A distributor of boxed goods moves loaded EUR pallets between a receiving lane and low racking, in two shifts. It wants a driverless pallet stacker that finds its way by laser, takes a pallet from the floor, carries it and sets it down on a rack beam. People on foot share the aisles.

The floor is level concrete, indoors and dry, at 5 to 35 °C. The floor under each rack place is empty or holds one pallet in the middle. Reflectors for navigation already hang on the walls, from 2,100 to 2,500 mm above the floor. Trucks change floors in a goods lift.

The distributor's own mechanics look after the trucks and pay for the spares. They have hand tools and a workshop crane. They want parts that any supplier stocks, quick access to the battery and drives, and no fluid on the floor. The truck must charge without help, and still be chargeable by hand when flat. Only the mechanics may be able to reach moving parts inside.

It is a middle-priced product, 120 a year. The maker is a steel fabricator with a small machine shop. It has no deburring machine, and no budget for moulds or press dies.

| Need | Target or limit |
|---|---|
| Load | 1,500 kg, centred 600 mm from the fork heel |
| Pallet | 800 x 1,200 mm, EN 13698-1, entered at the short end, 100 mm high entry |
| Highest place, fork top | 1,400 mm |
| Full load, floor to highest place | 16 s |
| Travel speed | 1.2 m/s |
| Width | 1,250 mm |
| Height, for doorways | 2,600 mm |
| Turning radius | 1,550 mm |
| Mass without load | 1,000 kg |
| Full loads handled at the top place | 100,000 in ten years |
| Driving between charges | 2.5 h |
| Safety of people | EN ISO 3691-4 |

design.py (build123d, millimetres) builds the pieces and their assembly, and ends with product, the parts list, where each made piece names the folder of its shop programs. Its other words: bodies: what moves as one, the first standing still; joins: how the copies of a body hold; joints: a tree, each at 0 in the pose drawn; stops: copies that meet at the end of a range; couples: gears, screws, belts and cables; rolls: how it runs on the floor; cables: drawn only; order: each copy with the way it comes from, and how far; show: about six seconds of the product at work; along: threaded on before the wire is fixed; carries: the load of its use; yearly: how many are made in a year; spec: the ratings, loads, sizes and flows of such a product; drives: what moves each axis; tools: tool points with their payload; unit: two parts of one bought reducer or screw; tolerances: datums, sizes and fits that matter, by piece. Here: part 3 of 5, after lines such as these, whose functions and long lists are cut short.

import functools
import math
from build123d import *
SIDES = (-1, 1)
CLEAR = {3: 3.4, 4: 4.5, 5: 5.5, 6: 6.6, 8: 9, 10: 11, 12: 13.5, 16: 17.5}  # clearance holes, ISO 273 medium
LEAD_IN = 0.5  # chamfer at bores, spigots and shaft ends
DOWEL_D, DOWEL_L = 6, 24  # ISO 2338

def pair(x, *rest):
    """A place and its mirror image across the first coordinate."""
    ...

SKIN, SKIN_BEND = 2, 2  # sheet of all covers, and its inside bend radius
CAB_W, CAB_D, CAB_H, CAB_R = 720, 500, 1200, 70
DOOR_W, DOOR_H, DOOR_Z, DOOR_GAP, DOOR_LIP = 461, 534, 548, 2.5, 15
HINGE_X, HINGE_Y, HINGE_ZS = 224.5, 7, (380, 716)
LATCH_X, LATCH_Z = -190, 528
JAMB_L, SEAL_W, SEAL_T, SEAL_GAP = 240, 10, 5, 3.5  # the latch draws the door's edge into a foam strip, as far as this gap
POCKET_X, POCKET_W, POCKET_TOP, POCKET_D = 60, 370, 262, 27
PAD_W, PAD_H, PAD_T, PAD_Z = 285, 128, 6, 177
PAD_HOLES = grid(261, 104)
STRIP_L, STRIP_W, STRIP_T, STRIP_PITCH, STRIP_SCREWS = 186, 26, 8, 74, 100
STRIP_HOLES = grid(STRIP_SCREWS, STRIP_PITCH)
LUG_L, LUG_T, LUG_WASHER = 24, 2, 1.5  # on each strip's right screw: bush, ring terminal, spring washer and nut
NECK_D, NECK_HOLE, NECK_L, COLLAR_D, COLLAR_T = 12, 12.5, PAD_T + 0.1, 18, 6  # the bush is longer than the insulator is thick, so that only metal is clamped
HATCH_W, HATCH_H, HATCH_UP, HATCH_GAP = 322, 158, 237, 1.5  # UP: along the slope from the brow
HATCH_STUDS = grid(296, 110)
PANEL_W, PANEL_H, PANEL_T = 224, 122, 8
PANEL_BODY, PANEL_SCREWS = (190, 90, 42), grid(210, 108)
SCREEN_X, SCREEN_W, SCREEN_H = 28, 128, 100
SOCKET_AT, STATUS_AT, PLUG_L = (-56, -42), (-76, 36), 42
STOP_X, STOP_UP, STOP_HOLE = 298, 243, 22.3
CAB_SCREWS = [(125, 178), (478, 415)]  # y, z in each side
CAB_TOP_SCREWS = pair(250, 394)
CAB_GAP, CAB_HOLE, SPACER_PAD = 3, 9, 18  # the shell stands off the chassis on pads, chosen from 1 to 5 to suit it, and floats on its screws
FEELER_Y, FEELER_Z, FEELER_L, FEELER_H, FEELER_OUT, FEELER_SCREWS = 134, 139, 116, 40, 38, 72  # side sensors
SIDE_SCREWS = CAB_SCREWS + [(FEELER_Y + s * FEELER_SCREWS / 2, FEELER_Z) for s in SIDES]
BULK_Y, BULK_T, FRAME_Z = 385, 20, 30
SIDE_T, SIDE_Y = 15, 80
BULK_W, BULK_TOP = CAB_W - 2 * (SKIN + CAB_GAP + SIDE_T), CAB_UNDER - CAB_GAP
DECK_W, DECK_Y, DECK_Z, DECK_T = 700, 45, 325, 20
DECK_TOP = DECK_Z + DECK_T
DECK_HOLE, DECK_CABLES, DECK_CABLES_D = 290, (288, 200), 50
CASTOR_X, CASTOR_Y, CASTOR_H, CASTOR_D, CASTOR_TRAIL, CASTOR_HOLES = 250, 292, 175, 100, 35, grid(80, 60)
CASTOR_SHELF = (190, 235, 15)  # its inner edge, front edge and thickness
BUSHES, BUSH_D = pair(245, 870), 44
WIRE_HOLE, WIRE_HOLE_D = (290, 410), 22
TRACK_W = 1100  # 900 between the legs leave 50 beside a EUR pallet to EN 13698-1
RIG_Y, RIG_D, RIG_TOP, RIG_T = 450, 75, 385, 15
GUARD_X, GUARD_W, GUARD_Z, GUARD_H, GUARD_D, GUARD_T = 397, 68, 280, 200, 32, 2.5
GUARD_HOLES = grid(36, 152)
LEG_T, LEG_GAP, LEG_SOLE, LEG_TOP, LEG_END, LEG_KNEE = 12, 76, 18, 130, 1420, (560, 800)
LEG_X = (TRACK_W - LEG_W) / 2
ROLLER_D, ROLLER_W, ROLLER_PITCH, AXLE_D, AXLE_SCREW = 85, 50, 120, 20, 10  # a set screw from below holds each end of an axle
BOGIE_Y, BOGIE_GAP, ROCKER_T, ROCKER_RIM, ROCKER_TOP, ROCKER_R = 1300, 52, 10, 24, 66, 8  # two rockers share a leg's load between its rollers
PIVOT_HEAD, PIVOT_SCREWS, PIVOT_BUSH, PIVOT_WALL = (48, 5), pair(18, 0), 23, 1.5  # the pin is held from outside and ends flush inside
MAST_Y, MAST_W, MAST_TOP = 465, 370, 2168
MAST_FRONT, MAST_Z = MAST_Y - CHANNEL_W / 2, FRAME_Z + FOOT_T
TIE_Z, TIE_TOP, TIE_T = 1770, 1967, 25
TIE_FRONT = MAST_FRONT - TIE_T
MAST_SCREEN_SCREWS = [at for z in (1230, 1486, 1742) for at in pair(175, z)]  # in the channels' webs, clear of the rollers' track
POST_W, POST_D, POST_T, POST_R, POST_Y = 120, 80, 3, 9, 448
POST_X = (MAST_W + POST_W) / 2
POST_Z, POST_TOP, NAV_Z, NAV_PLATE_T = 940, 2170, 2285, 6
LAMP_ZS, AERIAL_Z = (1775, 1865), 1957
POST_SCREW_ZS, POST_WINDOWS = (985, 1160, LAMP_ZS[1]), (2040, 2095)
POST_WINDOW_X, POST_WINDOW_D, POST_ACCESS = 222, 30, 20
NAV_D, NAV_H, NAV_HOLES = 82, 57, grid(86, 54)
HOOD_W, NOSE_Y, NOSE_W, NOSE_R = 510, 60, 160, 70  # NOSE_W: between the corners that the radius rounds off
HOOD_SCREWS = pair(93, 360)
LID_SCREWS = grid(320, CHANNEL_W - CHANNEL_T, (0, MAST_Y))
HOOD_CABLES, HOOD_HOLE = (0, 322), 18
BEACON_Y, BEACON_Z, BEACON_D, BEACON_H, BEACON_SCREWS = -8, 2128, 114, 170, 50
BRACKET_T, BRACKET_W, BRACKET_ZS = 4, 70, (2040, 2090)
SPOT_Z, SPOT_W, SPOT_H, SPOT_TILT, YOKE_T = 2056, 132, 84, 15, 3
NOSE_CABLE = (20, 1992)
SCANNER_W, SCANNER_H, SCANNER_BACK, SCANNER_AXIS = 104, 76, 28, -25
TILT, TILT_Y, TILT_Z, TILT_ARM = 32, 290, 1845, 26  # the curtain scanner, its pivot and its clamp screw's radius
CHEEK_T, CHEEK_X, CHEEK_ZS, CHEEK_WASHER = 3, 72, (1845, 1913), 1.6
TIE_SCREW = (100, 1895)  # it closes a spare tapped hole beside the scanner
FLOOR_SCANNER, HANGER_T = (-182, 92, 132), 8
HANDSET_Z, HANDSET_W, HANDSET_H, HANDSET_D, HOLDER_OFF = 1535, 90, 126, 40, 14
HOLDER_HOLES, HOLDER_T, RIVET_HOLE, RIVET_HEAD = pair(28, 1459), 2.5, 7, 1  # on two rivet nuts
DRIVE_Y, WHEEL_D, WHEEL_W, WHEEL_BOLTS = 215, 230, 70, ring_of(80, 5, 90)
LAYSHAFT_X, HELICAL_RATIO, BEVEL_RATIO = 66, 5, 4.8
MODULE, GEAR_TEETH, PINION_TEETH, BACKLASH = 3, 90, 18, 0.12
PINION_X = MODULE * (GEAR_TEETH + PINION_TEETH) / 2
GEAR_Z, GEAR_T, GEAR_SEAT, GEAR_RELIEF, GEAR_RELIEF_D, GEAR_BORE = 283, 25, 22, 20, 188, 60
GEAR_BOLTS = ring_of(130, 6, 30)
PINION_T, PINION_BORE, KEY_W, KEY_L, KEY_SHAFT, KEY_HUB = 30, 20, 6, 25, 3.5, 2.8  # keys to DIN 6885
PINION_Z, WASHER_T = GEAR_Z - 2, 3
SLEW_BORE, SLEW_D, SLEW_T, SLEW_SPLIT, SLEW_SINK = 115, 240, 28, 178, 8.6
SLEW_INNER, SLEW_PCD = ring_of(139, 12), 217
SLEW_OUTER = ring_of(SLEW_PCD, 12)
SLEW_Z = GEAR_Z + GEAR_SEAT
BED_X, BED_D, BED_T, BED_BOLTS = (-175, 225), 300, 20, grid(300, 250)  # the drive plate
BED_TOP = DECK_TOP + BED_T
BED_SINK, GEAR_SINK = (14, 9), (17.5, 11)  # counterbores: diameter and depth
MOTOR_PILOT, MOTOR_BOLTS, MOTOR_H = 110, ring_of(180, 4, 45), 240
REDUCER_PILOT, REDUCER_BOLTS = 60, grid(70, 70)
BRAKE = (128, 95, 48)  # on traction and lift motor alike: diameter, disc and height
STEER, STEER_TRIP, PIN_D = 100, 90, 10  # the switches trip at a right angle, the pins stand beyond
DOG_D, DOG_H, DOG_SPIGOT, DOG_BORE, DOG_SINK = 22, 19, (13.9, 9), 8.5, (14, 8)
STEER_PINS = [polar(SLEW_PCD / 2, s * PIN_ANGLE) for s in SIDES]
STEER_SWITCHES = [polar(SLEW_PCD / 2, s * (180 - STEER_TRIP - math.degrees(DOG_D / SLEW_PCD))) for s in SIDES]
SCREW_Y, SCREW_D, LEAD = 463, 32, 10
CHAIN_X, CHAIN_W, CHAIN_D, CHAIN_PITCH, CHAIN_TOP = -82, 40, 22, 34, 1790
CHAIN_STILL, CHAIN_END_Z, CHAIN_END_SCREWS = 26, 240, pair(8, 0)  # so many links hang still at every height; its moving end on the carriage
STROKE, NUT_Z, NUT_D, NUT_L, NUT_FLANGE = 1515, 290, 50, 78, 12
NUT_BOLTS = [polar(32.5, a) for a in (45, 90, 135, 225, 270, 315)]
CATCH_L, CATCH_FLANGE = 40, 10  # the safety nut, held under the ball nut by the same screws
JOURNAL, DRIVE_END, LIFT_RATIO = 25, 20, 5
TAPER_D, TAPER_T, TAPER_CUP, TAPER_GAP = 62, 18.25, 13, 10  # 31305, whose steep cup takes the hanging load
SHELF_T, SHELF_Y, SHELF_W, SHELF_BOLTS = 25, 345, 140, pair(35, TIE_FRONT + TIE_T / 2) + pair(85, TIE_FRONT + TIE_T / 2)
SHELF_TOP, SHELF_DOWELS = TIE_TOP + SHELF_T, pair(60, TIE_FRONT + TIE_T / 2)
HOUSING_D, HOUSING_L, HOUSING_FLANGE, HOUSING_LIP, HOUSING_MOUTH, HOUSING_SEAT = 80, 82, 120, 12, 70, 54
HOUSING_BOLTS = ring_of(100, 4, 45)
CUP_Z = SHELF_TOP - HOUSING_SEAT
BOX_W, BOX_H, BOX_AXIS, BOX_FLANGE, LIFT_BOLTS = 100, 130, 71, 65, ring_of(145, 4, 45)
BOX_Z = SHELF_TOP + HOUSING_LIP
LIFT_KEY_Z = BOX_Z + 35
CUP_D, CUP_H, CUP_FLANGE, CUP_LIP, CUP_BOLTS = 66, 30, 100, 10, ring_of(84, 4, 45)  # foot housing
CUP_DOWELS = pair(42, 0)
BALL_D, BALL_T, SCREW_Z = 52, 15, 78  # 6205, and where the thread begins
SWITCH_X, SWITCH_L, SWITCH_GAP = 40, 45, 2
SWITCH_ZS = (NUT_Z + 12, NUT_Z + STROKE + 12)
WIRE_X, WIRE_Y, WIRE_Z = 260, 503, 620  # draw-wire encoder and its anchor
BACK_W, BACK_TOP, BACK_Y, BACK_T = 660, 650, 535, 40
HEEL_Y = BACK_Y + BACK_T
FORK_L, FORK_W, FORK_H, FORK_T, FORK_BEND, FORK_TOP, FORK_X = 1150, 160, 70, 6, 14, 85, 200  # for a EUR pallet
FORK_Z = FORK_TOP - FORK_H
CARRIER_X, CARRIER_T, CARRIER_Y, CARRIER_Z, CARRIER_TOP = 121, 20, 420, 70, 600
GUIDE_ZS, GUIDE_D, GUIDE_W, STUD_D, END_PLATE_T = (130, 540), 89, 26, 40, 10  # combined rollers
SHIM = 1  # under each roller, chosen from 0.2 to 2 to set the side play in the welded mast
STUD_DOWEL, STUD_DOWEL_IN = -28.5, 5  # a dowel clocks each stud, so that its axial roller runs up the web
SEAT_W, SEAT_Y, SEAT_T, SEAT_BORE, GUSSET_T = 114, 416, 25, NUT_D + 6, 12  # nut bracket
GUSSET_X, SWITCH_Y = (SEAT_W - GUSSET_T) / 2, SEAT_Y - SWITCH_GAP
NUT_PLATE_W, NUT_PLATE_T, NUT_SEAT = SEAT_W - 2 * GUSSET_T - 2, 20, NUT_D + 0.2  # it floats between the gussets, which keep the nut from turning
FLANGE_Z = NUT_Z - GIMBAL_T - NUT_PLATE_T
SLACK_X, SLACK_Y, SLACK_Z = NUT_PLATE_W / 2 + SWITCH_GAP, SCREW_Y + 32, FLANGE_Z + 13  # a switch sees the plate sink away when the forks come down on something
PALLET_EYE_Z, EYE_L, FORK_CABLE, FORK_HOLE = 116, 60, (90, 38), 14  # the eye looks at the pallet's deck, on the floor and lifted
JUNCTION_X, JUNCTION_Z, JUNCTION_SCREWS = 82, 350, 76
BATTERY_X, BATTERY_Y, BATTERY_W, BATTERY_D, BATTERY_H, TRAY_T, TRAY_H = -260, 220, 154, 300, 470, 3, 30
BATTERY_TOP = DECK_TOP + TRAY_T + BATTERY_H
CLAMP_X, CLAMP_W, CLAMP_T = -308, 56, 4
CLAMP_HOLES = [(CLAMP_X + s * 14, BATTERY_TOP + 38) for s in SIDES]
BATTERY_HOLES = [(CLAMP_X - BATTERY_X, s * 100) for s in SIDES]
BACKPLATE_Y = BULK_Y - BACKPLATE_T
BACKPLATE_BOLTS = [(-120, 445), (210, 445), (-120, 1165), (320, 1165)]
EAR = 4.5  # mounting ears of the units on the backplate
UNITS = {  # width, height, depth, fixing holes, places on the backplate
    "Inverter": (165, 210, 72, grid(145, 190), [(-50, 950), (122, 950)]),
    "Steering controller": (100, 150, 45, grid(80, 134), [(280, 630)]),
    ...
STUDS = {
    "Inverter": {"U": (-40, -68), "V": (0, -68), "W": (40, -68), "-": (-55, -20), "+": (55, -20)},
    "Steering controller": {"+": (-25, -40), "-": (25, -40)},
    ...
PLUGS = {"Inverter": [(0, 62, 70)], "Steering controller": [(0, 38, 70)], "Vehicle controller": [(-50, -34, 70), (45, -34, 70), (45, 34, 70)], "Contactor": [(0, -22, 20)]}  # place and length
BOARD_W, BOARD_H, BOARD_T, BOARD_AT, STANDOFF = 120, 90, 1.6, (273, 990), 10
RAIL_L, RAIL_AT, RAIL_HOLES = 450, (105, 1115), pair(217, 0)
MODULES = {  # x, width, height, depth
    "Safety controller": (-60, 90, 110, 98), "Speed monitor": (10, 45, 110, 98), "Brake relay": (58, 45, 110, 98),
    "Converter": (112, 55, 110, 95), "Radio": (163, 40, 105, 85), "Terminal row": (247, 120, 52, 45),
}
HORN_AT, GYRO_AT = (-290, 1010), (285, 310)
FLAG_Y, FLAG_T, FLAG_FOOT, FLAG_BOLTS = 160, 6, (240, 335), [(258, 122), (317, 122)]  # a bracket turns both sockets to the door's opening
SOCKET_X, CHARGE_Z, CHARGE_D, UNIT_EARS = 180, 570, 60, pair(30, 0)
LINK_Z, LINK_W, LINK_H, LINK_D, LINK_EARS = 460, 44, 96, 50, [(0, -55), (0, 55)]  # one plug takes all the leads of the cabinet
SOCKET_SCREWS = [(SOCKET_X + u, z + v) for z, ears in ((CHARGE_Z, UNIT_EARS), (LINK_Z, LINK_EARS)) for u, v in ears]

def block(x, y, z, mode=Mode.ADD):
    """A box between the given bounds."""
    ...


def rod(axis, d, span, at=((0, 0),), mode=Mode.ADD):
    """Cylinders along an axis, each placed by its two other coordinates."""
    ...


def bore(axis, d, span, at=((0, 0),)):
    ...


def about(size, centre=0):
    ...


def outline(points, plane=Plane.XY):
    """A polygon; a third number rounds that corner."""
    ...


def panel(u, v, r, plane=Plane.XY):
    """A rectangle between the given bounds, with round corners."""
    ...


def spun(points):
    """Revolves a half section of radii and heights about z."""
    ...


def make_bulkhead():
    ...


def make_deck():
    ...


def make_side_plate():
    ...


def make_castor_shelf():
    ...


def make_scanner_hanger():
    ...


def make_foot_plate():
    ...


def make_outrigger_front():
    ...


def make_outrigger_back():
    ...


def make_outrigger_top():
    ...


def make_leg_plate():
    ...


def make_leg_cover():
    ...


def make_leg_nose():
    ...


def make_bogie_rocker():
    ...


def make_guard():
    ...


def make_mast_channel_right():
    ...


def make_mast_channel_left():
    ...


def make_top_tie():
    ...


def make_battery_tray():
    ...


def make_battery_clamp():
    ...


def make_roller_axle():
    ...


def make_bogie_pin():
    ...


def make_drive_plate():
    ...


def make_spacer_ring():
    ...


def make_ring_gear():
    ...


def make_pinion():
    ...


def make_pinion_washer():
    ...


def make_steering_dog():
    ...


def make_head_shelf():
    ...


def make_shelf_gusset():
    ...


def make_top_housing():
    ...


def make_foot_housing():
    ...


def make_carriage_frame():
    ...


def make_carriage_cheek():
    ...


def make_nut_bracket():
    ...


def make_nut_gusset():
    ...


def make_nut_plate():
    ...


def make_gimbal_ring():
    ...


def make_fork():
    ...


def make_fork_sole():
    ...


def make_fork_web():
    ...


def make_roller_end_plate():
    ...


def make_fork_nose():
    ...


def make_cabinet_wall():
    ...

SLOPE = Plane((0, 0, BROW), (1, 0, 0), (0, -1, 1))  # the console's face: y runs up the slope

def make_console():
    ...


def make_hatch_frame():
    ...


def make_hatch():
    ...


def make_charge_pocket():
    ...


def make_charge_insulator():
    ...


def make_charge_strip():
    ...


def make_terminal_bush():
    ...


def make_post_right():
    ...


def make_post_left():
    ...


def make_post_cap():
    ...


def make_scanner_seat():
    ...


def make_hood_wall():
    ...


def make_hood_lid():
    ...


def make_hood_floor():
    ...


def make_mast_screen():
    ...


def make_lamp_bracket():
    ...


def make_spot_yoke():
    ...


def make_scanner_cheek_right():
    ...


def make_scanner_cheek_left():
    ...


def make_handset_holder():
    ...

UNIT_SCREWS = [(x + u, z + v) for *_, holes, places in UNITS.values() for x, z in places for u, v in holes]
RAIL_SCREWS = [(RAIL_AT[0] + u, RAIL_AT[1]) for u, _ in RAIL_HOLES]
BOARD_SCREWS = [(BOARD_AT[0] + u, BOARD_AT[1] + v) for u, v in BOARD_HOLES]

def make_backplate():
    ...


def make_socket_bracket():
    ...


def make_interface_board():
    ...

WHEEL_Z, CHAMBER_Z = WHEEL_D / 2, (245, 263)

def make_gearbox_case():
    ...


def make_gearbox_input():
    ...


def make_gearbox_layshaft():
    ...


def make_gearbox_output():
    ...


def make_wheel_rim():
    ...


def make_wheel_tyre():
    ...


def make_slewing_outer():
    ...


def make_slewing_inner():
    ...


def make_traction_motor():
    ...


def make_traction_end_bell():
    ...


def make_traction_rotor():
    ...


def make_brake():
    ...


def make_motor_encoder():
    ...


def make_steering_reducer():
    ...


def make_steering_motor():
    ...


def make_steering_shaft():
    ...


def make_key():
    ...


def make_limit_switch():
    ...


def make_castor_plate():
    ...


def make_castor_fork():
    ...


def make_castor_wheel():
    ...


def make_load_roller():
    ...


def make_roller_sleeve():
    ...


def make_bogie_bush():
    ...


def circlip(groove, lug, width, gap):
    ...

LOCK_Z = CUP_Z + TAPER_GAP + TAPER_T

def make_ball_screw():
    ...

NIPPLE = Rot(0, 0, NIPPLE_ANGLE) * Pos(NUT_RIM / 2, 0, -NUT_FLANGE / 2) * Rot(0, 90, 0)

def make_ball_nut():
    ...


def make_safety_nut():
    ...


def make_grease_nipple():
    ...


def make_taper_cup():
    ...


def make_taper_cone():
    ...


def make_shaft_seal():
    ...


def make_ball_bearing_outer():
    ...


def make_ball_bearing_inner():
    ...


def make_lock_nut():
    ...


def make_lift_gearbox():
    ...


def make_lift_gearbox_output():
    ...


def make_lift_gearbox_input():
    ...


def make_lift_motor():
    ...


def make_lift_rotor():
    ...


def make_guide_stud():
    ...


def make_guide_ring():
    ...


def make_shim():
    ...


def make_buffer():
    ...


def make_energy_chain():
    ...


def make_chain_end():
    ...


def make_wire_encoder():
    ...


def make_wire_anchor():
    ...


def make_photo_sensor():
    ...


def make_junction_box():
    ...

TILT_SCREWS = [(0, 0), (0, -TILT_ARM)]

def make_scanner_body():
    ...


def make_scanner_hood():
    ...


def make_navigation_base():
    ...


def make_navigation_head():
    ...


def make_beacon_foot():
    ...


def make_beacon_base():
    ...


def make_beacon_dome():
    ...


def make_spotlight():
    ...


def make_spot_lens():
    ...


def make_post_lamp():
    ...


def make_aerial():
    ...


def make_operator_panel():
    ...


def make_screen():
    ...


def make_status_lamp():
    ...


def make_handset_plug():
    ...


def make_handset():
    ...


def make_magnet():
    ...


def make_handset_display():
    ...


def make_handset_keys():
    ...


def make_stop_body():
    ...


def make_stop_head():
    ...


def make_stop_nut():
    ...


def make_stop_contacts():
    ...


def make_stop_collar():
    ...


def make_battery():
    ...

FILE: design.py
def unit(name):
    """A cased unit with two mounting ears, on z = 0: studs take ring terminals, plugs are keyed."""
    w, h, depth, holes, _ = UNITS[name]
    ear = h / 2 - abs(holes[0][1]) + 8
    with BuildPart() as p:
        extrude(panel(about(w), about(h), 5), EAR)
        extrude(panel(about(w), about(h - 2 * ear), 5), depth - 12)
        chamfer(p.edges().group_by(Axis.Z)[-1], 2)
        for at in STUDS.get(name, {}).values():
            rod("Z", 16, (0, depth), [at])
        for u, v, long in PLUGS.get(name, ()):
            block(about(long, u), about(20, v), (0, depth))
        bore("Z", CLEAR[5], (0, EAR), holes)
    return p.part


def make_rail():
    with BuildPart() as p:  # top-hat rail 35 x 7.5, EN 60715
        extrude(outline([(-17.5, 7.5), (-17.5, 6.5), (-13.5, 6.5), (-13.5, 0), (13.5, 0), (13.5, 6.5), (17.5, 6.5), (17.5, 7.5), (12.5, 7.5), (12.5, 1), (-12.5, 1), (-12.5, 7.5)], Plane.YZ), RAIL_L / 2, both=True)
        bore("Z", CLEAR[5], (0, 1), RAIL_HOLES)
    return p.part


def module(name):
    """A case with a clip for the top-hat rail and a row of terminals along each edge."""
    _, w, h, depth = MODULES[name]
    with BuildPart() as p:
        block(about(w), about(h), (3, depth - 18))
        block(about(w), about(h / 2), (3, depth))
        block(about(w), about(35), (6.5, 7.5), Mode.SUBTRACT)
        block(about(w), about(33.8), (0, 7.5), Mode.SUBTRACT)
        bore("Z", 4, (depth - 24, depth), [(x, s * 0.38 * h) for x in range(7 - w // 2, w // 2 - 4, 9) for s in SIDES])
    return p.part


def make_horn():
    with BuildPart() as p:
        extrude(panel(about(22), (-70, 12), 8), 3)
        with Locations((0, -62, 3)):
            Cone(22, 45, 18, align=(Align.CENTER, Align.CENTER, Align.MIN))
        rod("Z", 90, (21, 31), [(0, -62)])
        rod("Z", 44, (31, 36), [(0, -62)])
        bore("Z", CLEAR[8], (0, 3))
    return p.part


def eared_unit(length, height):
    with BuildPart() as p:
        extrude(panel(about(74), about(20), 5), EAR)
        extrude(panel(about(46), about(length), 3), height)
        bore("Z", CLEAR[5], (0, EAR), UNIT_EARS)
    return p.part


def make_gyro():
    return eared_unit(50, 28)


def make_charge_socket():
    with BuildPart() as p:
        add(eared_unit(40, CHARGE_D))
        for x in (-11, 11):
            block(about(17, x), about(16, 6), (CHARGE_D - 30, CHARGE_D), Mode.SUBTRACT)
        bore("Z", 5, (CHARGE_D - 15, CHARGE_D), pair(6, -11))  # pilot contacts
    return p.part


def link_insert(play):
    """The plug's nose, keyed by one cut corner."""
    u, v = LINK_W / 2 - 5 + play, LINK_H / 2 - 9 + play
    return outline([(-u, -v), (u, -v), (u, v - 6), (u - 6, v), (-u, v)], Plane.XY.offset(LINK_D))


def make_cabinet_socket():
    with BuildPart() as p:
        extrude(panel(about(LINK_W), about(LINK_H + 28), 5), EAR)
        extrude(panel(about(LINK_W), about(LINK_H), 5), LINK_D)
        extrude(link_insert(0.2), -16, mode=Mode.SUBTRACT)
        bore("Z", CLEAR[5], (0, EAR), LINK_EARS)
    return p.part


def make_cabinet_plug():
    with BuildPart() as p:
        extrude(panel(about(LINK_W), about(LINK_H), 5, Plane.XY.offset(LINK_D)), LINK_D)
        chamfer(p.edges().group_by(Axis.Z)[-1], 3)
        extrude(link_insert(0), -15)
        for s in SIDES:
            block(about(20), (s * LINK_H / 2, s * (LINK_H / 2 + 4)), (LINK_D - 14, LINK_D + 26))  # latches
    return p.part


def make_cabinet_pad():
    r = SPACER_PAD / 2
    with BuildPart() as p:
        spun([(CLEAR[6] / 2, 0), (r, 0), (r, CAB_GAP - 1), (r - 1, CAB_GAP), (CLEAR[6] / 2, CAB_GAP)])
    return p.part


def make_door_seal():
    with BuildPart() as p:
        block(about(SEAL_W), (-SEAL_T, 0), about(JAMB_L))
    return p.part


def grommet(hole, t):
    r = hole / 2
    with BuildPart() as p:
        spun([(r - 2.5, -t - 2, 0.8), (r, -t - 2), (r + 1, -t), (r, -t), (r, 0), (r + 2.5, 0), (r + 2.5, 2, 1.2), (r - 2.5, 2, 0.8)])
    return p.part


# Bought: fasteners
CAP_KEY = {3: 2.5, 4: 3, 5: 4, 6: 5, 8: 6, 10: 8, 12: 10, 16: 14}
CAP_HEAD = {3: 5.5, 4: 7, 5: 8.5, 6: 10, 8: 13, 10: 16, 12: 18, 16: 24}
BUTTON_HEAD = {4: (7.6, 2.2, 2.5), 5: (9.5, 2.75, 3), 6: (10.5, 3.3, 4), 8: (14, 4.4, 5)}
NUT = {4: (7, 3.2), 5: (8, 4.7), 6: (10, 5.2), 12: (17, 4), 18: (24, 4), 22: (27, 4)}


def hexagon(across_flats, z):
    with BuildSketch(Plane.XY.offset(z)) as shape:
        RegularPolygon(across_flats / 2, 6, major_radius=False)
    return shape.sketch


@functools.cache
def make_screw(standard, d, length):
    shank = [(0, -length), (d / 2 - 0.4, -length), (d / 2, 0.4 - length)]
    if standard == "ISO4762":
        r, top, key = CAP_HEAD[d] / 2, d, CAP_KEY[d]
        head = [(d / 2, 0), (r, 0), (r, 0.9 * d), (r - 0.1 * d, d), (0, d)]
    elif standard == "ISO7380":
        wide, top, key = BUTTON_HEAD[d]
        head = [(d / 2, 0), (wide / 2, 0), (wide / 2, 0.15 * top), (0.34 * wide, top, 0.3 * d), (0, top)]
    elif standard == "ISO7380-2":
        wide, top, key = BUTTON_HEAD[d]
        head = [(d / 2, 0), (0.65 * wide, 0), (0.65 * wide, 0.2 * d), (wide / 2, 0.2 * d), (0.34 * wide, top, 0.3 * d), (0, top)]
    else:
        top, key = 0, BUTTON_HEAD[d][2]
        head = [(d / 2, -0.62 * d), (1.12 * d, 0), (0, 0)]
    with BuildPart() as p:
        spun(shank + head)
        extrude(hexagon(key, top), -0.45 * d, mode=Mode.SUBTRACT)
    return p.part


def make_set_screw():
    with BuildPart() as p:
        spun([(0, -AXLE_SCREW), (1.9, -AXLE_SCREW), (2.5, 0.6 - AXLE_SCREW), (2.5, 0), (0, 0)])
        extrude(hexagon(2.5, 0), -3, mode=Mode.SUBTRACT)
    return p.part


def make_dowel():
    with BuildPart() as p:
        rod("Z", DOWEL_D, (0, DOWEL_L))
        chamfer(p.edges().filter_by(GeomType.CIRCLE), 0.6)
    return p.part


def make_washer(d, t):
    with BuildPart() as p:
        rod("Z", d, (0, t))
        bore("Z", 6.4, (0, t))
    return p.part


def make_nut(d):
    with BuildPart() as p:
        extrude(hexagon(NUT[d][0], 0), NUT[d][1])
        bore("Z", d, (0, NUT[d][1]))
    return p.part


def make_clinch_nut():
    with BuildPart() as p:
        spun([(3, -0.9), (4.35, -0.9), (4.35, 0), (5.5, 0), (5.5, 4), (3, 4)])
    return p.part


def make_rivet_nut():
    with BuildPart() as p:  # it fills its hole; the collar that folds behind the wall is left out
        spun([(2.5, -12), (3.1, -12), (RIVET_HOLE / 2, -11.6), (RIVET_HOLE / 2, 0), (5, 0), (5, RIVET_HEAD), (2.8, RIVET_HEAD), (2.8, -6.5), (2.5, -6.5)])
    return p.part


def make_ring_terminal():
    with BuildPart() as p:
        extrude(panel((-6, 13), about(12), 5), LUG_T)
        rod("X", 7.5, (11, LUG_L), [(0, 3.75)])
        bore("X", 5.5, (13, LUG_L), [(0, 3.75)])
        bore("Z", 6.4, (0, LUG_T))
    return p.part


def make_stud():
    with BuildPart() as p:
        rod("Z", 4, (0, 12))
    return p.part


def make_standoff():
    with BuildPart() as p:
        rod("Z", 6.49, (0, STANDOFF))
        chamfer(p.edges().filter_by(GeomType.CIRCLE), 0.44)
        extrude(Rot(0, 0, 30) * hexagon(5.5, 0), STANDOFF, mode=Mode.INTERSECT)
        bore("Z", 3, (STANDOFF - 6, STANDOFF))
        spun([(0, 0), (1.175, 0), (1.175, -0.75), (1.5, -0.75), (1.5, -5.7), (1.2, -6), (0, -6)])
    return p.part


def make_stop_pin():
    with BuildPart() as p:
        spun([(0, 0), (4, 0), (PIN_D / 2, 1), (PIN_D / 2, 29), (4, 30), (0, 30)])
    return p.part


# Places
UP, DOWN, FRONT, BACK, LEFT, RIGHT = (0, 0, 1), (0, 0, -1), (0, -1, 0), (0, 1, 0), (-1, 0, 0), (1, 0, 0)
FLIP = Rot(180, 0, 0)


def facing(way, x, y, z):
    """A place whose z points that way."""
    return Plane((x, y, z), (0, 1, 0) if way[0] else (1, 0, 0), way).location


def outward(x, y, z):
    return [facing((s, 0, 0), s * x, y, z) for s in SIDES]


def on(place, points, z=0, turn=Rot(0, 0, 0)):
    return [place * Pos(u, v, z) * turn for u, v in points]


def wall(y, points, way=FRONT):
    return [facing(way, x, y, z) for x, z in points]


DRIVE, AXIS = Pos(0, DRIVE_Y, 0), Pos(0, SCREW_Y, 0)
WHEEL = DRIVE * Pos(0, 0, WHEEL_Z)
MOTOR = DRIVE * Pos(0, 0, BED_TOP)
REDUCER = MOTOR * Pos(PINION_X, 0, 0)
PINION = DRIVE * Pos(PINION_X, 0, PINION_Z) * Rot(0, 0, 180 / PINION_TEETH)
DOG = DRIVE * Pos(-SLEW_PCD / 2, 0, SLEW_Z + SLEW_T - SLEW_SINK)
CASTORS = [Pos(x, y, CASTOR_H) for x, y in pair(CASTOR_X, CASTOR_Y)]
CASTOR_WHEELS = [Pos(x, y, CASTOR_D / 2) for x, y in pair(CASTOR_X, CASTOR_Y + CASTOR_TRAIL)]
LEFT_AND_RIGHT = [Rot(0, 0, 180), Rot(0, 0, 0)]
BOGIES = [Pos(*at) for at in pair(LEG_X, BOGIE_Y, ROLLER_D / 2)]
ROLLERS = [at * Pos(0, s * ROLLER_PITCH / 2, 0) for s in SIDES for at in BOGIES]
ROCKERS = [at * turn * Pos((BOGIE_GAP + ROCKER_T) / 2, 0, 0) for turn in LEFT_AND_RIGHT for at in BOGIES]
PIVOTS = outward(TRACK_W / 2, BOGIE_Y, ROLLER_D / 2)
GUIDES = [at for z in GUIDE_ZS for at in outward(CARRIER_X + CARRIER_T / 2 + SHIM, MAST_Y, z)]
END_PLATES = [at * Pos(0, 0, -SHIM - CARRIER_T - END_PLATE_T) for at in GUIDES]
TAPERS = [AXIS * Pos(0, 0, CUP_Z) * FLIP, AXIS * Pos(0, 0, CUP_Z + TAPER_GAP)]
LIFT_BOX = AXIS * Pos(0, 0, BOX_Z)
LIFT_MOTOR = facing(FRONT, 0, SCREW_Y - BOX_FLANGE, BOX_Z + BOX_AXIS)
NUT_AT = AXIS * Pos(0, 0, FLANGE_Z)
SLACK = facing(RIGHT, SLACK_X, SLACK_Y, SLACK_Z)
DOWELS = [at * Pos(STUD_DOWEL, 0, STUD_DOWEL_IN - DOWEL_L) for at in GUIDES] + on(AXIS, CUP_DOWELS, MAST_Z + CUP_LIP - DOWEL_L) + on(Pos(0, 0, TIE_TOP - DOWEL_L / 2), SHELF_DOWELS)
JUNCTION = facing(FRONT, JUNCTION_X, BACK_Y, JUNCTION_Z)
CHAIN_END = facing(FRONT, CHAIN_X, BACK_Y, CHAIN_END_Z)
WIRE_ENCODER = Pos(WIRE_X, RIG_Y + RIG_D / 2, RIG_TOP)
CURTAIN = Pos(0, TILT_Y, TILT_Z) * Rot(TILT, 0, 0)
SCANNERS = [Pos(FLOOR_SCANNER) * Rot(0, 180, 0), CURTAIN]
CHEEK_SEATS = wall(TIE_FRONT - CHEEK_T, [at for z in CHEEK_ZS for at in pair(CHEEK_X, z)])
NAV = Pos(-POST_X, POST_Y, NAV_Z)
BEACON = Pos(0, BEACON_Y, BEACON_Z)
SPOT = Pos(0, BEACON_Y, SPOT_Z) * Rot(SPOT_TILT, 0, 0)
POST_FRONT = POST_Y - POST_D / 2
HOLDER = Pos(-POST_X, POST_FRONT - RIVET_HEAD, HANDSET_Z)
HANDSET = HOLDER * Pos(0, -HOLDER_OFF, 0)
RIVET_NUTS = wall(POST_FRONT, [(x - POST_X, z) for x, z in HOLDER_HOLES])
HATCH = SLOPE.location * Pos(0, HATCH_UP, 0)
STOPS = on(SLOPE.location, pair(STOP_X, STOP_UP))
HINGES = [Pos(HINGE_X, HINGE_Y, z) for z in HINGE_ZS]
LATCH = facing(FRONT, LATCH_X, 0, LATCH_Z)
PAD = facing(FRONT, POCKET_X, POCKET_D, PAD_Z)
TERMINALS = on(PAD, STRIP_HOLES[2:], PAD_T, FLIP)
LUGS = [at * Pos(0, 0, NECK_L + COLLAR_T) for at in TERMINALS]
FEELERS = outward(CAB_W / 2, FEELER_Y, FEELER_Z)
GUARDS = [Pos(s * GUARD_X, RIG_Y, GUARD_Z) * Rot(0, 90 - 90 * s, 0) for s in SIDES]
CAB_PADS = [at for y, z in SIDE_SCREWS for at in outward(BULK_W / 2 + SIDE_T, y, z)] + on(Pos(0, 0, BULK_TOP), CAB_TOP_SCREWS)
JAMB = Pos(-DOOR_W / 2 - DOOR_GAP, 0, LATCH_Z)
LINK = facing(FRONT, SOCKET_X, FLAG_Y, LINK_Z)

SCREWS = {  # standard, thread, length, places; all are driven along their place's z, with medium thread locker but for the terminal screws and those that touch ABS or PC
    "Bogie screw": ("ISO7380", 6, 16, [at for pivot in PIVOTS for at in on(pivot, PIVOT_SCREWS, PIVOT_HEAD[1])]),
    "Castor screw": ("ISO4762", 8, 20, [at for c in CASTORS for at in on(c, CASTOR_HOLES, -6, FLIP)]),
    "Floor scanner screw": ("ISO4762", 5, 16, wall(FLOOR_SCANNER[1] + SCANNER_BACK + HANGER_T, [(FLOOR_SCANNER[0] + x, FLOOR_SCANNER[2]) for x, in pair(28)], BACK)),
    "Foot housing screw": ("ISO4762", 6, 25, on(AXIS, CUP_BOLTS, MAST_Z + CUP_LIP)),
    "Wheel screw": ("ISO4762", 10, 25, [facing(LEFT, -6, DRIVE_Y + y, WHEEL_Z + z) for y, z in WHEEL_BOLTS]),
    "Ring gear screw": ("ISO4762", 10, 25, on(DRIVE, GEAR_BOLTS, GEAR_Z + GEAR_RELIEF - GEAR_SINK[1])),
    "Outer ring screw": ("ISO4762", 8, 40, on(DRIVE, SLEW_OUTER[:6] + SLEW_OUTER[7:], SLEW_Z + SLEW_T - SLEW_SINK)),
    "Dog screw": ("ISO4762", 8, 40, [DOG * Pos(0, 0, DOG_H - DOG_SINK[1])]),
    "Inner ring screw": ("ISO4762", 8, 40, on(MOTOR, SLEW_INNER, -BED_SINK[1])),
    "Traction motor screw": ("ISO4762", 8, 25, on(MOTOR, MOTOR_BOLTS, 14)),
    "Pinion screw": ("ISO4762", 6, 16, [PINION * Pos(0, 0, -WASHER_T) * FLIP]),
    "Reducer screw": ("ISO4762", 8, 25, on(REDUCER, REDUCER_BOLTS, 10)),
    "Drive plate screw": ("ISO4762", 16, 40, on(MOTOR, BED_BOLTS)),
    "Mast roller screw": ("ISO4762", 16, 35, [at * FLIP for at in END_PLATES]),
    "Ball nut screw": ("ISO4762", 8, 40, on(NUT_AT, NUT_BOLTS, -NUT_FLANGE - CATCH_FLANGE, FLIP)),
    "Junction box screw": ("ISO4762", 5, 12, on(JUNCTION, [(0, s * JUNCTION_SCREWS / 2) for s in SIDES], EAR)),
    "Shelf screw": ("ISO4762", 12, 45, on(Pos(0, 0, SHELF_TOP), SHELF_BOLTS)),
    "Lift motor screw": ("ISO4762", 8, 25, on(LIFT_MOTOR, LIFT_BOLTS, 12)),
    "Lift gearbox screw": ("ISO4762", 8, 100, on(LIFT_BOX, HOUSING_BOLTS, 70)),
    "Chain screw": ("ISO7380", 6, 16, wall(MAST_FRONT + 3, [(CHAIN_X + u, CHAIN_TOP) for u, _ in CHAIN_END_SCREWS], BACK)),
    "Chain end screw": ("ISO7380", 6, 16, on(CHAIN_END, CHAIN_END_SCREWS, 3)),
    "Wire encoder screw": ("ISO4762", 5, 12, on(WIRE_ENCODER, pair(45, 0), EAR)),
    "Unit screw": ("ISO4762", 5, 12, wall(BACKPLATE_Y - EAR, UNIT_SCREWS)),
    "Rail screw": ("ISO4762", 5, 8, wall(BACKPLATE_Y - 1, RAIL_SCREWS)),
    "Board screw": ("ISO4762", 3, 6, wall(BACKPLATE_Y - STANDOFF - BOARD_T, BOARD_SCREWS)),

    "Backplate screw": ("ISO4762", 8, 25, wall(BACKPLATE_Y, BACKPLATE_BOLTS)),
    "Clamp screw": ("ISO4762", 8, 20, wall(BULK_Y - CLAMP_T, CLAMP_HOLES)),
    "Battery screw": ("ISO4762", 8, 16, on(Pos(BATTERY_X, BATTERY_Y, BATTERY_TOP), BATTERY_HOLES, CLAMP_T)),
    "Horn screw": ("ISO4762", 8, 20, wall(BULK_Y - 3, [HORN_AT])),
    "Deck screw": ("ISO4762", 5, 12, on(Pos(*GYRO_AT, DECK_TOP), UNIT_EARS, EAR)),
    "Socket bracket screw": ("ISO4762", 8, 20, on(Pos(0, 0, DECK_TOP + FLAG_T), FLAG_BOLTS)),
    "Socket screw": ("ISO4762", 5, 12, wall(FLAG_Y - EAR, SOCKET_SCREWS)),
    "Post screw": ("ISO4762", 8, 16, [at for z in POST_SCREW_ZS for at in outward(MAST_W / 2 + POST_T, POST_Y, z)]),
    "Navigation screw": ("ISO4762", 5, 12, on(NAV, NAV_HOLES, 5)),
    "Holder screw": ("ISO7380", 5, 16, [at * Pos(0, 0, RIVET_HEAD + HOLDER_T) for at in RIVET_NUTS]),
    "Lid screw": ("ISO7380", 6, 12, on(Pos(0, 0, MAST_TOP + SKIN), LID_SCREWS)),
    "Hood screw": ("ISO7380", 6, 12, on(Pos(0, 0, TIE_TOP - SKIN), HOOD_SCREWS, 0, FLIP)),
    "Bracket screw": ("ISO7380", 6, 12, wall(NOSE_Y - BRACKET_T, [(0, z) for z in BRACKET_ZS])),
    "Beacon screw": ("ISO4762", 5, 16, on(BEACON, pair(BEACON_SCREWS / 2, 0), -BRACKET_T - YOKE_T, FLIP)),
    "Spotlight screw": ("ISO7380", 6, 12, outward(SPOT_W / 2 + YOKE_T, BEACON_Y, SPOT_Z)),
    "Mast screen screw": ("ISO7380", 6, 12, wall(MAST_FRONT - SKIN, MAST_SCREEN_SCREWS)),
    "Cheek screw": ("ISO4762", 6, 16, [at * Pos(0, 0, CHEEK_WASHER) for at in CHEEK_SEATS]),
    "Tie screw": ("ISO7380", 4, 8, wall(TIE_FRONT, [TIE_SCREW])),
    "Tilt screw": ("ISO7380", 5, 10, [CURTAIN * at for y, z in TILT_SCREWS for at in outward(SCANNER_W / 2 + CHEEK_T, y, z)]),
    "Strip screw": ("ISO10642", 6, 20, on(PAD, STRIP_HOLES[:2], PAD_T + STRIP_T)),
    "Terminal screw": ("ISO10642", 6, 30, on(PAD, STRIP_HOLES[2:], PAD_T + STRIP_T)),
    "Insulator screw": ("ISO10642", 5, 16, on(PAD, PAD_HOLES, PAD_T)),
    "Panel screw": ("ISO4762", 4, 8, on(HATCH, PANEL_SCREWS, -SKIN, FLIP)),
    "Cabinet screw": ("ISO7380-2", 6, 16, [at for y, z in CAB_SCREWS for at in outward(CAB_W / 2, y, z)] + on(Pos(0, 0, CAB_H), CAB_TOP_SCREWS)),
    "Side sensor screw": ("ISO4762", 5, 25, [at for f in FEELERS for at in on(f, pair(FEELER_SCREWS / 2, 0), 10)]),
    "Guard screw": ("ISO7380", 6, 12, wall(RIG_Y - GUARD_T, [(s * GUARD_X + u, GUARD_Z + v) for s in SIDES for u, v in GUARD_HOLES])),
}


def copies(piece, places):
    return [at * piece for at in places]


def screws(name):
    return copies(make_screw(*SCREWS[name][:3]), SCREWS[name][3])


def fitted(name):
    return copies(unit(name), wall(BACKPLATE_Y, UNITS[name][4]))


def railed(name):
    return facing(FRONT, MODULES[name][0], BACKPLATE_Y, RAIL_AT[1])


if __name__ == "__main__":
    assembly = Compound(children=[
        Pos(0, BULK_Y, 0) * make_bulkhead(),  # Bulkhead-1
        DRIVE * Pos(0, 0, DECK_Z) * make_deck(),  # Deck-1
        *copies(make_side_plate(), [Pos(*at) for at in pair((BULK_W + SIDE_T) / 2, 0, 0)]),  # Side plate
        *copies(make_castor_shelf(), [at * Pos(0, 0, CASTOR_SHELF[2] / 2) * Rot(0, 90 - 90 * s, 0) for s, at in zip(SIDES, CASTORS)]),  # Castor shelf
        Pos(FLOOR_SCANNER) * Pos(0, SCANNER_BACK, 0) * make_scanner_hanger(),  # Scanner hanger-1
        AXIS * Pos(0, 0, FRAME_Z) * make_foot_plate(),  # Foot plate-1
        Pos(-MAST_W / 2, MAST_Y, MAST_Z) * Rot(0, 0, -90) * make_mast_channel_left(),  # Left mast channel-1
        Pos(MAST_W / 2, MAST_Y, MAST_Z) * Rot(0, 0, 90) * make_mast_channel_right(),  # Right mast channel-1
        Pos(0, TIE_FRONT, TIE_Z) * make_top_tie(),  # Top tie-1
        *copies(make_outrigger_front(), [Pos(0, RIG_Y + RIG_T / 2, 0) * turn for turn in LEFT_AND_RIGHT]),  # Outrigger front
        *copies(make_outrigger_back(), [Pos(0, RIG_Y + RIG_D - RIG_T / 2, 0) * turn for turn in LEFT_AND_RIGHT]),  # Outrigger back
        *copies(make_outrigger_top(), [Pos(0, RIG_Y + RIG_D / 2, RIG_TOP) * turn for turn in LEFT_AND_RIGHT]),  # Outrigger top
        *copies(make_leg_plate(), [Pos(s * (LEG_X + k * (LEG_GAP + LEG_T) / 2), 0, 0) for k in SIDES for s in SIDES]),  # Leg plate
        *copies(make_leg_cover(), [Pos(*at) for at in pair(LEG_X, 0, 0)]),  # Leg cover
        *copies(make_leg_nose(), [Pos(*at) for at in pair(LEG_X, LEG_END, LEG_SOLE)]),  # Leg nose
        Pos(BATTERY_X, BATTERY_Y, DECK_TOP) * make_battery_tray(),  # Battery tray-1
        *copies(make_guard(), GUARDS),  # Outrigger guard
        *copies(make_load_roller(), ROLLERS),  # Load roller
        *copies(make_roller_sleeve(), ROLLERS),  # Roller sleeve
        *copies(make_roller_axle(), [at * Rot(0, 90, 0) for at in ROLLERS]),  # Roller axle
        *copies(make_set_screw(), [at * Pos(0, s * ROLLER_PITCH / 2, 0.02 - AXLE_D / 2 - AXLE_SCREW) * FLIP for s in SIDES for at in ROCKERS]),  # Axle set screw
        *copies(make_bogie_rocker(), ROCKERS),  # Bogie rocker
        *copies(make_bogie_bush(), [at * Pos(ROCKER_T / 2, 0, 0) * Rot(0, 90, 0) for at in ROCKERS]),  # Bogie bush
        *copies(make_bogie_pin(), PIVOTS),  # Bogie pin
        *copies(make_castor_plate(), CASTORS),  # Castor plate
        *copies(make_castor_fork(), CASTORS),  # Castor fork
        *copies(make_castor_wheel(), CASTOR_WHEELS),  # Castor wheel
        DRIVE * make_gearbox_case(),  # Gearbox case-1
        DRIVE * make_gearbox_input(),  # Gearbox input-1
        DRIVE * Pos(LAYSHAFT_X, 0, 0) * make_gearbox_layshaft(),  # Gearbox layshaft-1
        WHEEL * make_gearbox_output(),  # Gearbox output-1
        WHEEL * make_wheel_rim(),  # Wheel rim-1
        WHEEL * make_wheel_tyre(),  # Wheel tyre-1
        DRIVE * Pos(0, 0, GEAR_Z) * make_ring_gear(),  # Ring gear-1
        DRIVE * Pos(0, 0, SLEW_Z) * make_slewing_outer(),  # Slewing outer ring-1
        DRIVE * Pos(0, 0, SLEW_Z) * make_slewing_inner(),  # Slewing inner ring-1
        DOG * make_steering_dog(),  # Steering dog-1
        DRIVE * Pos(0, 0, SLEW_Z + SLEW_T) * make_spacer_ring(),  # Spacer ring-1
        DRIVE * Pos(0, 0, DECK_TOP) * make_drive_plate(),  # Drive plate-1
        *copies(make_stop_pin(), on(MOTOR, STEER_PINS, -30)),  # Steering stop pin
        *copies(make_limit_switch(), on(DRIVE, STEER_SWITCHES, DECK_TOP) + wall(SWITCH_Y, [(SWITCH_X, z) for z in SWITCH_ZS]) + [SLACK]),  # Limit switch
        *copies(make_nut(12), on(MOTOR, STEER_SWITCHES) + [facing(FRONT, SWITCH_X, y, z) for y, z in zip((BULK_Y, TIE_FRONT), SWITCH_ZS)] + [SLACK * Pos(0, 0, SEAT_W / 2 - SLACK_X)]),  # Switch nut
        MOTOR * make_traction_motor(),  # Traction motor-1
        MOTOR * Pos(0, 0, MOTOR_H - 60) * Rot(0, 0, 180) * make_traction_end_bell(),  # Traction end bell-1
        MOTOR * make_traction_rotor(),  # Traction rotor-1
        MOTOR * Pos(0, 0, MOTOR_H) * make_brake(),  # Traction brake-1
        MOTOR * Pos(0, 0, MOTOR_H + BRAKE[2]) * make_motor_encoder(),  # Traction encoder-1
        REDUCER * make_steering_reducer(),  # Steering reducer-1
        REDUCER * Pos(0, 0, 105) * make_steering_motor(),  # Steering motor-1
        PINION * Pos(0, 0, 0.5) * make_steering_shaft(),  # Steering shaft-1
        PINION * make_pinion(),  # Pinion-1
        PINION * Pos(0, 0, -WASHER_T) * make_pinion_washer(),  # Pinion washer-1
        *copies(make_key(), [PINION * Pos(PINION_BORE / 2 - KEY_SHAFT, 0, PINION_T / 2) * Rot(0, 90, 0), AXIS * Pos(DRIVE_END / 2 - KEY_SHAFT, 0, LIFT_KEY_Z) * Rot(0, 90, 0)]),  # Key
        Pos(0, BACK_Y, 0) * make_carriage_frame(),  # Carriage frame-1
        *copies(make_carriage_cheek(), [Pos(-CARRIER_X, MAST_Y, sum(GUIDE_ZS)) * Rot(0, 180, 0), Pos(CARRIER_X, MAST_Y, 0)]),  # Carriage cheek
        AXIS * Pos(0, 0, NUT_Z) * make_nut_bracket(),  # Nut bracket-1
        *copies(make_nut_gusset(), [Pos(*at) * Rot(0, 0, 180) for at in pair(GUSSET_X, BACK_Y, NUT_Z)]),  # Nut gusset
        *copies(make_fork(), [Pos(*at) for at in pair(FORK_X, HEEL_Y, FORK_TOP)]),  # Fork
        *copies(make_fork_sole(), [Pos(*at) for at in pair(FORK_X, HEEL_Y, FORK_Z)]),  # Fork sole
        *copies(make_fork_web(), [Pos(*at) for at in pair(FORK_X, HEEL_Y, FORK_TOP - FORK_T)]),  # Fork web
        *copies(make_fork_nose(), [Pos(*at) for at in pair(FORK_X, HEEL_Y + FORK_L, FORK_Z + FORK_H / 2)]),  # Fork nose
        *copies(make_guide_stud(), GUIDES),  # Mast roller stud
        *copies(make_guide_ring(), GUIDES),  # Mast roller
        *copies(make_shim(), [at * FLIP for at in GUIDES]),  # Roller shim
        *copies(make_roller_end_plate(), END_PLATES),  # Roller end plate
        *copies(make_dowel(), DOWELS),  # Dowel pin
        *copies(make_photo_sensor(), wall(HEEL_Y + FORK_L, pair(FORK_X, FORK_Z + FORK_H / 2), BACK) + wall(HEEL_Y - 1, [(0, PALLET_EYE_Z)], BACK)),  # Photo sensor
        *copies(make_nut(18), wall(HEEL_Y + FORK_L - FORK_T, pair(FORK_X, FORK_Z + FORK_H / 2)) + wall(BACK_Y, [(0, PALLET_EYE_Z)])),  # Sensor nut
        *copies(grommet(FORK_HOLE, FORK_T), [facing((-s, 0, 0), s * (FORK_X - FORK_W / 2), HEEL_Y + FORK_CABLE[0], FORK_CABLE[1]) for s in SIDES]),  # Fork grommet
        JUNCTION * make_junction_box(),  # Junction box-1
        facing(FRONT, WIRE_X, BACK_Y, WIRE_Z) * make_wire_anchor(),  # Wire anchor-1
        AXIS * Pos(0, 0, SCREW_Z) * make_ball_screw(),  # Ball screw-1
        NUT_AT * make_ball_nut(),  # Ball nut-1
        NUT_AT * Pos(0, 0, -NUT_FLANGE) * make_safety_nut(),  # Safety nut-1
        NUT_AT * NIPPLE * make_grease_nipple(),  # Grease nipple-1
        NUT_AT * make_nut_plate(),  # Nut plate-1
        NUT_AT * Pos(0, 0, NUT_PLATE_T) * make_gimbal_ring(),  # Gimbal ring-1
        AXIS * Pos(0, 0, MAST_Z) * make_foot_housing(),  # Foot housing-1
        AXIS * Pos(0, 0, SCREW_Z - BALL_T) * make_ball_bearing_outer(),  # Foot bearing outer-1
        AXIS * Pos(0, 0, SCREW_Z - BALL_T) * make_ball_bearing_inner(),  # Foot bearing inner-1
        AXIS * Pos(0, 0, SCREW_Z - BALL_T - 1.25) * circlip(23.9, 4.4, 3, 4.2),  # Foot circlip-1
        *copies(make_buffer(), on(AXIS, pair(CARRIER_X, 0), MAST_Z)),  # Buffer
        AXIS * Pos(0, 0, SHELF_TOP) * make_head_shelf(),  # Head shelf-1
        *copies(make_shelf_gusset(), [Pos(*at) for at in pair(GUSSET_X, MAST_FRONT, TIE_TOP)]),  # Shelf gusset
        AXIS * Pos(0, 0, SHELF_TOP) * make_top_housing(),  # Top housing-1
        *copies(make_taper_cup(), TAPERS),  # Taper cup
        *copies(make_taper_cone(), TAPERS),  # Taper cone
        AXIS * Pos(0, 0, SHELF_TOP - HOUSING_L + LEAD_IN) * make_shaft_seal(),  # Shaft seal-1
        AXIS * Pos(0, 0, LOCK_Z) * make_lock_nut(),  # Lock nut-1
        LIFT_BOX * make_lift_gearbox(),  # Lift gearbox-1
        LIFT_BOX * make_lift_gearbox_output(),  # Lift gearbox output-1
        LIFT_MOTOR * make_lift_gearbox_input(),  # Lift gearbox input-1
        LIFT_MOTOR * make_lift_motor(),  # Lift motor-1
        LIFT_MOTOR * make_lift_rotor(),  # Lift rotor-1
        LIFT_MOTOR * Pos(0, 0, 200) * make_brake(),  # Lift brake-1
        LIFT_MOTOR * Pos(0, 0, 200 + BRAKE[2]) * make_motor_encoder(),  # Lift encoder-1
        Pos(CHAIN_X, MAST_FRONT, CHAIN_TOP) * make_energy_chain(),  # Energy chain-1
        CHAIN_END * make_chain_end(),  # Chain end-1
        WIRE_ENCODER * make_wire_encoder(),  # Wire encoder-1
        Pos(BATTERY_X, BATTERY_Y, DECK_TOP + TRAY_T) * make_battery(),  # Battery-1
        Pos(CLAMP_X, BULK_Y, BATTERY_TOP) * make_battery_clamp(),  # Battery clamp-1
        Pos(0, BACKPLATE_Y, 0) * make_backplate(),  # Backplate-1
        *fitted("Inverter"),  # Inverter
        *fitted("Steering controller"),  # Steering controller
        *fitted("Brake chopper"),  # Brake chopper
        *fitted("Vehicle controller"),  # Vehicle controller
        *fitted("Contactor"),  # Contactor
        *fitted("Fuse"),  # Fuse
        *fitted("Charge fuse"),  # Charge fuse
        *fitted("Control fuse"),  # Control fuse
        *fitted("Busbar"),  # Busbar
        facing(FRONT, RAIL_AT[0], BACKPLATE_Y, RAIL_AT[1]) * make_rail(),  # Rail-1
        railed("Safety controller") * module("Safety controller"),  # Safety controller-1
        railed("Speed monitor") * module("Speed monitor"),  # Speed monitor-1
        railed("Brake relay") * module("Brake relay"),  # Brake relay-1
        railed("Converter") * module("Converter"),  # Converter-1
        railed("Radio") * module("Radio"),  # Radio-1
        railed("Terminal row") * module("Terminal row"),  # Terminal row-1
        *copies(make_standoff(), wall(BACKPLATE_Y, BOARD_SCREWS)),  # Standoff
        facing(FRONT, BOARD_AT[0], BACKPLATE_Y - STANDOFF, BOARD_AT[1]) * make_interface_board(),  # Interface board-1
        facing(FRONT, HORN_AT[0], BULK_Y, HORN_AT[1]) * make_horn(),  # Horn-1
        Pos(*GYRO_AT, DECK_TOP) * make_gyro(),  # Gyro-1
        Pos(0, FLAG_Y, DECK_TOP) * make_socket_bracket(),  # Socket bracket-1
        facing(FRONT, SOCKET_X, FLAG_Y, CHARGE_Z) * make_charge_socket(),  # Charge socket-1
        LINK * make_cabinet_socket(),  # Cabinet socket-1
        LINK * make_cabinet_plug(),  # Cabinet plug-1
        *copies(make_cabinet_pad(), CAB_PADS),  # Cabinet pad
        *copies(grommet(BUSH_D, BULK_T), wall(BULK_Y, BUSHES)),  # Cable bush
        *copies(grommet(WIRE_HOLE_D, BULK_T), wall(BULK_Y, [WIRE_HOLE])),  # Bulkhead grommet
        Pos(*DECK_CABLES, DECK_TOP) * grommet(DECK_CABLES_D, DECK_T),  # Deck grommet-1
        Pos(-POST_X, POST_Y, POST_Z) * make_post_left(),  # Left post-1
        Pos(POST_X, POST_Y, POST_Z) * make_post_right(),  # Right post-1
        *copies(grommet(POST_WINDOW_D, POST_T), wall(POST_FRONT, [at for z in POST_WINDOWS for at in pair(POST_WINDOW_X, z)])),  # Post grommet
        NAV * make_scanner_seat(),  # Scanner seat-1
        Pos(POST_X, POST_Y, POST_TOP) * make_post_cap(),  # Post cap-1
        NAV * make_navigation_base(),  # Navigation scanner base-1
        NAV * make_navigation_head(),  # Navigation scanner head-1
        *copies(make_post_lamp(), [at for z in LAMP_ZS for at in outward(POST_X + POST_W / 2, POST_Y, z)]),  # Post lamp
        facing(RIGHT, POST_X + POST_W / 2, POST_Y, AERIAL_Z) * Rot(0, 0, -90) * make_aerial(),  # Aerial-1
        Pos(0, NOSE_Y, TIE_TOP) * make_hood_wall(),  # Hood wall-1
        Pos(0, NOSE_Y, MAST_TOP) * make_hood_lid(),  # Hood lid-1
        Pos(0, NOSE_Y, TIE_TOP) * make_hood_floor(),  # Hood floor-1
        Pos(0, MAST_FRONT - SKIN, 0) * make_mast_screen(),  # Mast screen-1
        *copies(make_clinch_nut(), wall(NOSE_Y + SKIN, [(0, z) for z in BRACKET_ZS], BACK)),  # Clinch nut
        *copies(grommet(HOOD_HOLE, SKIN), wall(NOSE_Y, [NOSE_CABLE]) + [Pos(*HOOD_CABLES, TIE_TOP - SKIN) * FLIP]),  # Hood grommet
        Pos(0, NOSE_Y, BEACON_Z) * make_lamp_bracket(),  # Lamp bracket-1
        BEACON * Pos(0, 0, -BRACKET_T) * make_spot_yoke(),  # Spotlight yoke-1
        BEACON * make_beacon_foot(),  # Beacon foot-1
        BEACON * make_beacon_base(),  # Beacon base-1
        BEACON * make_beacon_dome(),  # Beacon dome-1
        SPOT * make_spotlight(),  # Spotlight-1
        *copies(make_spot_lens(), on(SPOT, pair(29, -38))),  # Spotlight lens
        Pos(0, TILT_Y, TILT_Z) * make_scanner_cheek_left(),  # Left scanner cheek-1
        Pos(0, TILT_Y, TILT_Z) * make_scanner_cheek_right(),  # Right scanner cheek-1
        *copies(make_washer(12, CHEEK_WASHER), CHEEK_SEATS),  # Cheek washer
        *copies(make_scanner_body(), SCANNERS),  # Safety scanner
        *copies(make_scanner_hood(), [at * Pos(0, SCANNER_AXIS, SCANNER_H / 2) for at in SCANNERS]),  # Safety scanner hood
        *copies(make_rivet_nut(), RIVET_NUTS),  # Rivet nut
        HOLDER * make_handset_holder(),  # Handset holder-1
        HANDSET * make_handset(),  # Handset-1
        HANDSET * facing(FRONT, 0, 0, -30) * make_magnet(),  # Handset magnet-1
        HANDSET * Pos(0, -HANDSET_D, 40.5) * make_handset_display(),  # Handset display-1
        HANDSET * Pos(0, -HANDSET_D, 0) * make_handset_keys(),  # Handset keys-1
        Pos(0, 0, 0) * make_cabinet_wall(),  # Cabinet wall-1
        Pos(0, 0, 0) * make_console(),  # Console-1
        HATCH * Pos(0, 0, -SKIN) * make_hatch_frame(),  # Hatch frame-1
        HATCH * make_hatch(),  # Hatch-1
        *copies(make_stud(), on(HATCH, HATCH_STUDS, 0, FLIP)),  # Hatch stud
        *copies(make_nut(4), on(HATCH, HATCH_STUDS, -2 * SKIN, FLIP)),  # Hatch nut
        HATCH * make_operator_panel(),  # Operator panel-1
        HATCH * Pos(SCREEN_X, 0, PANEL_T) * make_screen(),  # Screen-1
        HATCH * Pos(*STATUS_AT, PANEL_T) * make_status_lamp(),  # Status lamp-1
        HATCH * Pos(*SOCKET_AT, PANEL_T + 3) * make_handset_plug(),  # Handset plug-1
        *copies(make_stop_collar(), STOPS),  # Stop collar
        *copies(make_stop_body(), [at * Pos(0, 0, 1) for at in STOPS]),  # Stop body
        *copies(make_stop_head(), [at * Pos(0, 0, 1) for at in STOPS]),  # Stop head
        *copies(make_stop_nut(), STOPS),  # Stop nut
        *copies(make_stop_contacts(), [at * Pos(0, 0, 1) for at in STOPS]),  # Stop contacts
        Pos(POCKET_X, 0, PAD_Z) * make_charge_pocket(),  # Charging pocket-1
        PAD * make_charge_insulator(),  # Charging insulator-1
        *copies(make_charge_strip(), on(PAD, [(0, s * STRIP_PITCH / 2) for s in SIDES], PAD_T)),  # Charging strip
        *copies(make_terminal_bush(), TERMINALS),  # Terminal bush
        *copies(make_ring_terminal(), LUGS),  # Ring terminal
        *copies(make_washer(14, LUG_WASHER), [at * Pos(0, 0, LUG_T) for at in LUGS]),  # Terminal washer
        *copies(make_nut(6), on(PAD, STRIP_HOLES[:2], 0, FLIP) + [at * Pos(0, 0, LUG_T + LUG_WASHER) for at in LUGS]),  # Strip nut
        *copies(make_nut(5), on(PAD, PAD_HOLES, -SKIN, FLIP)),  # Insulator nut
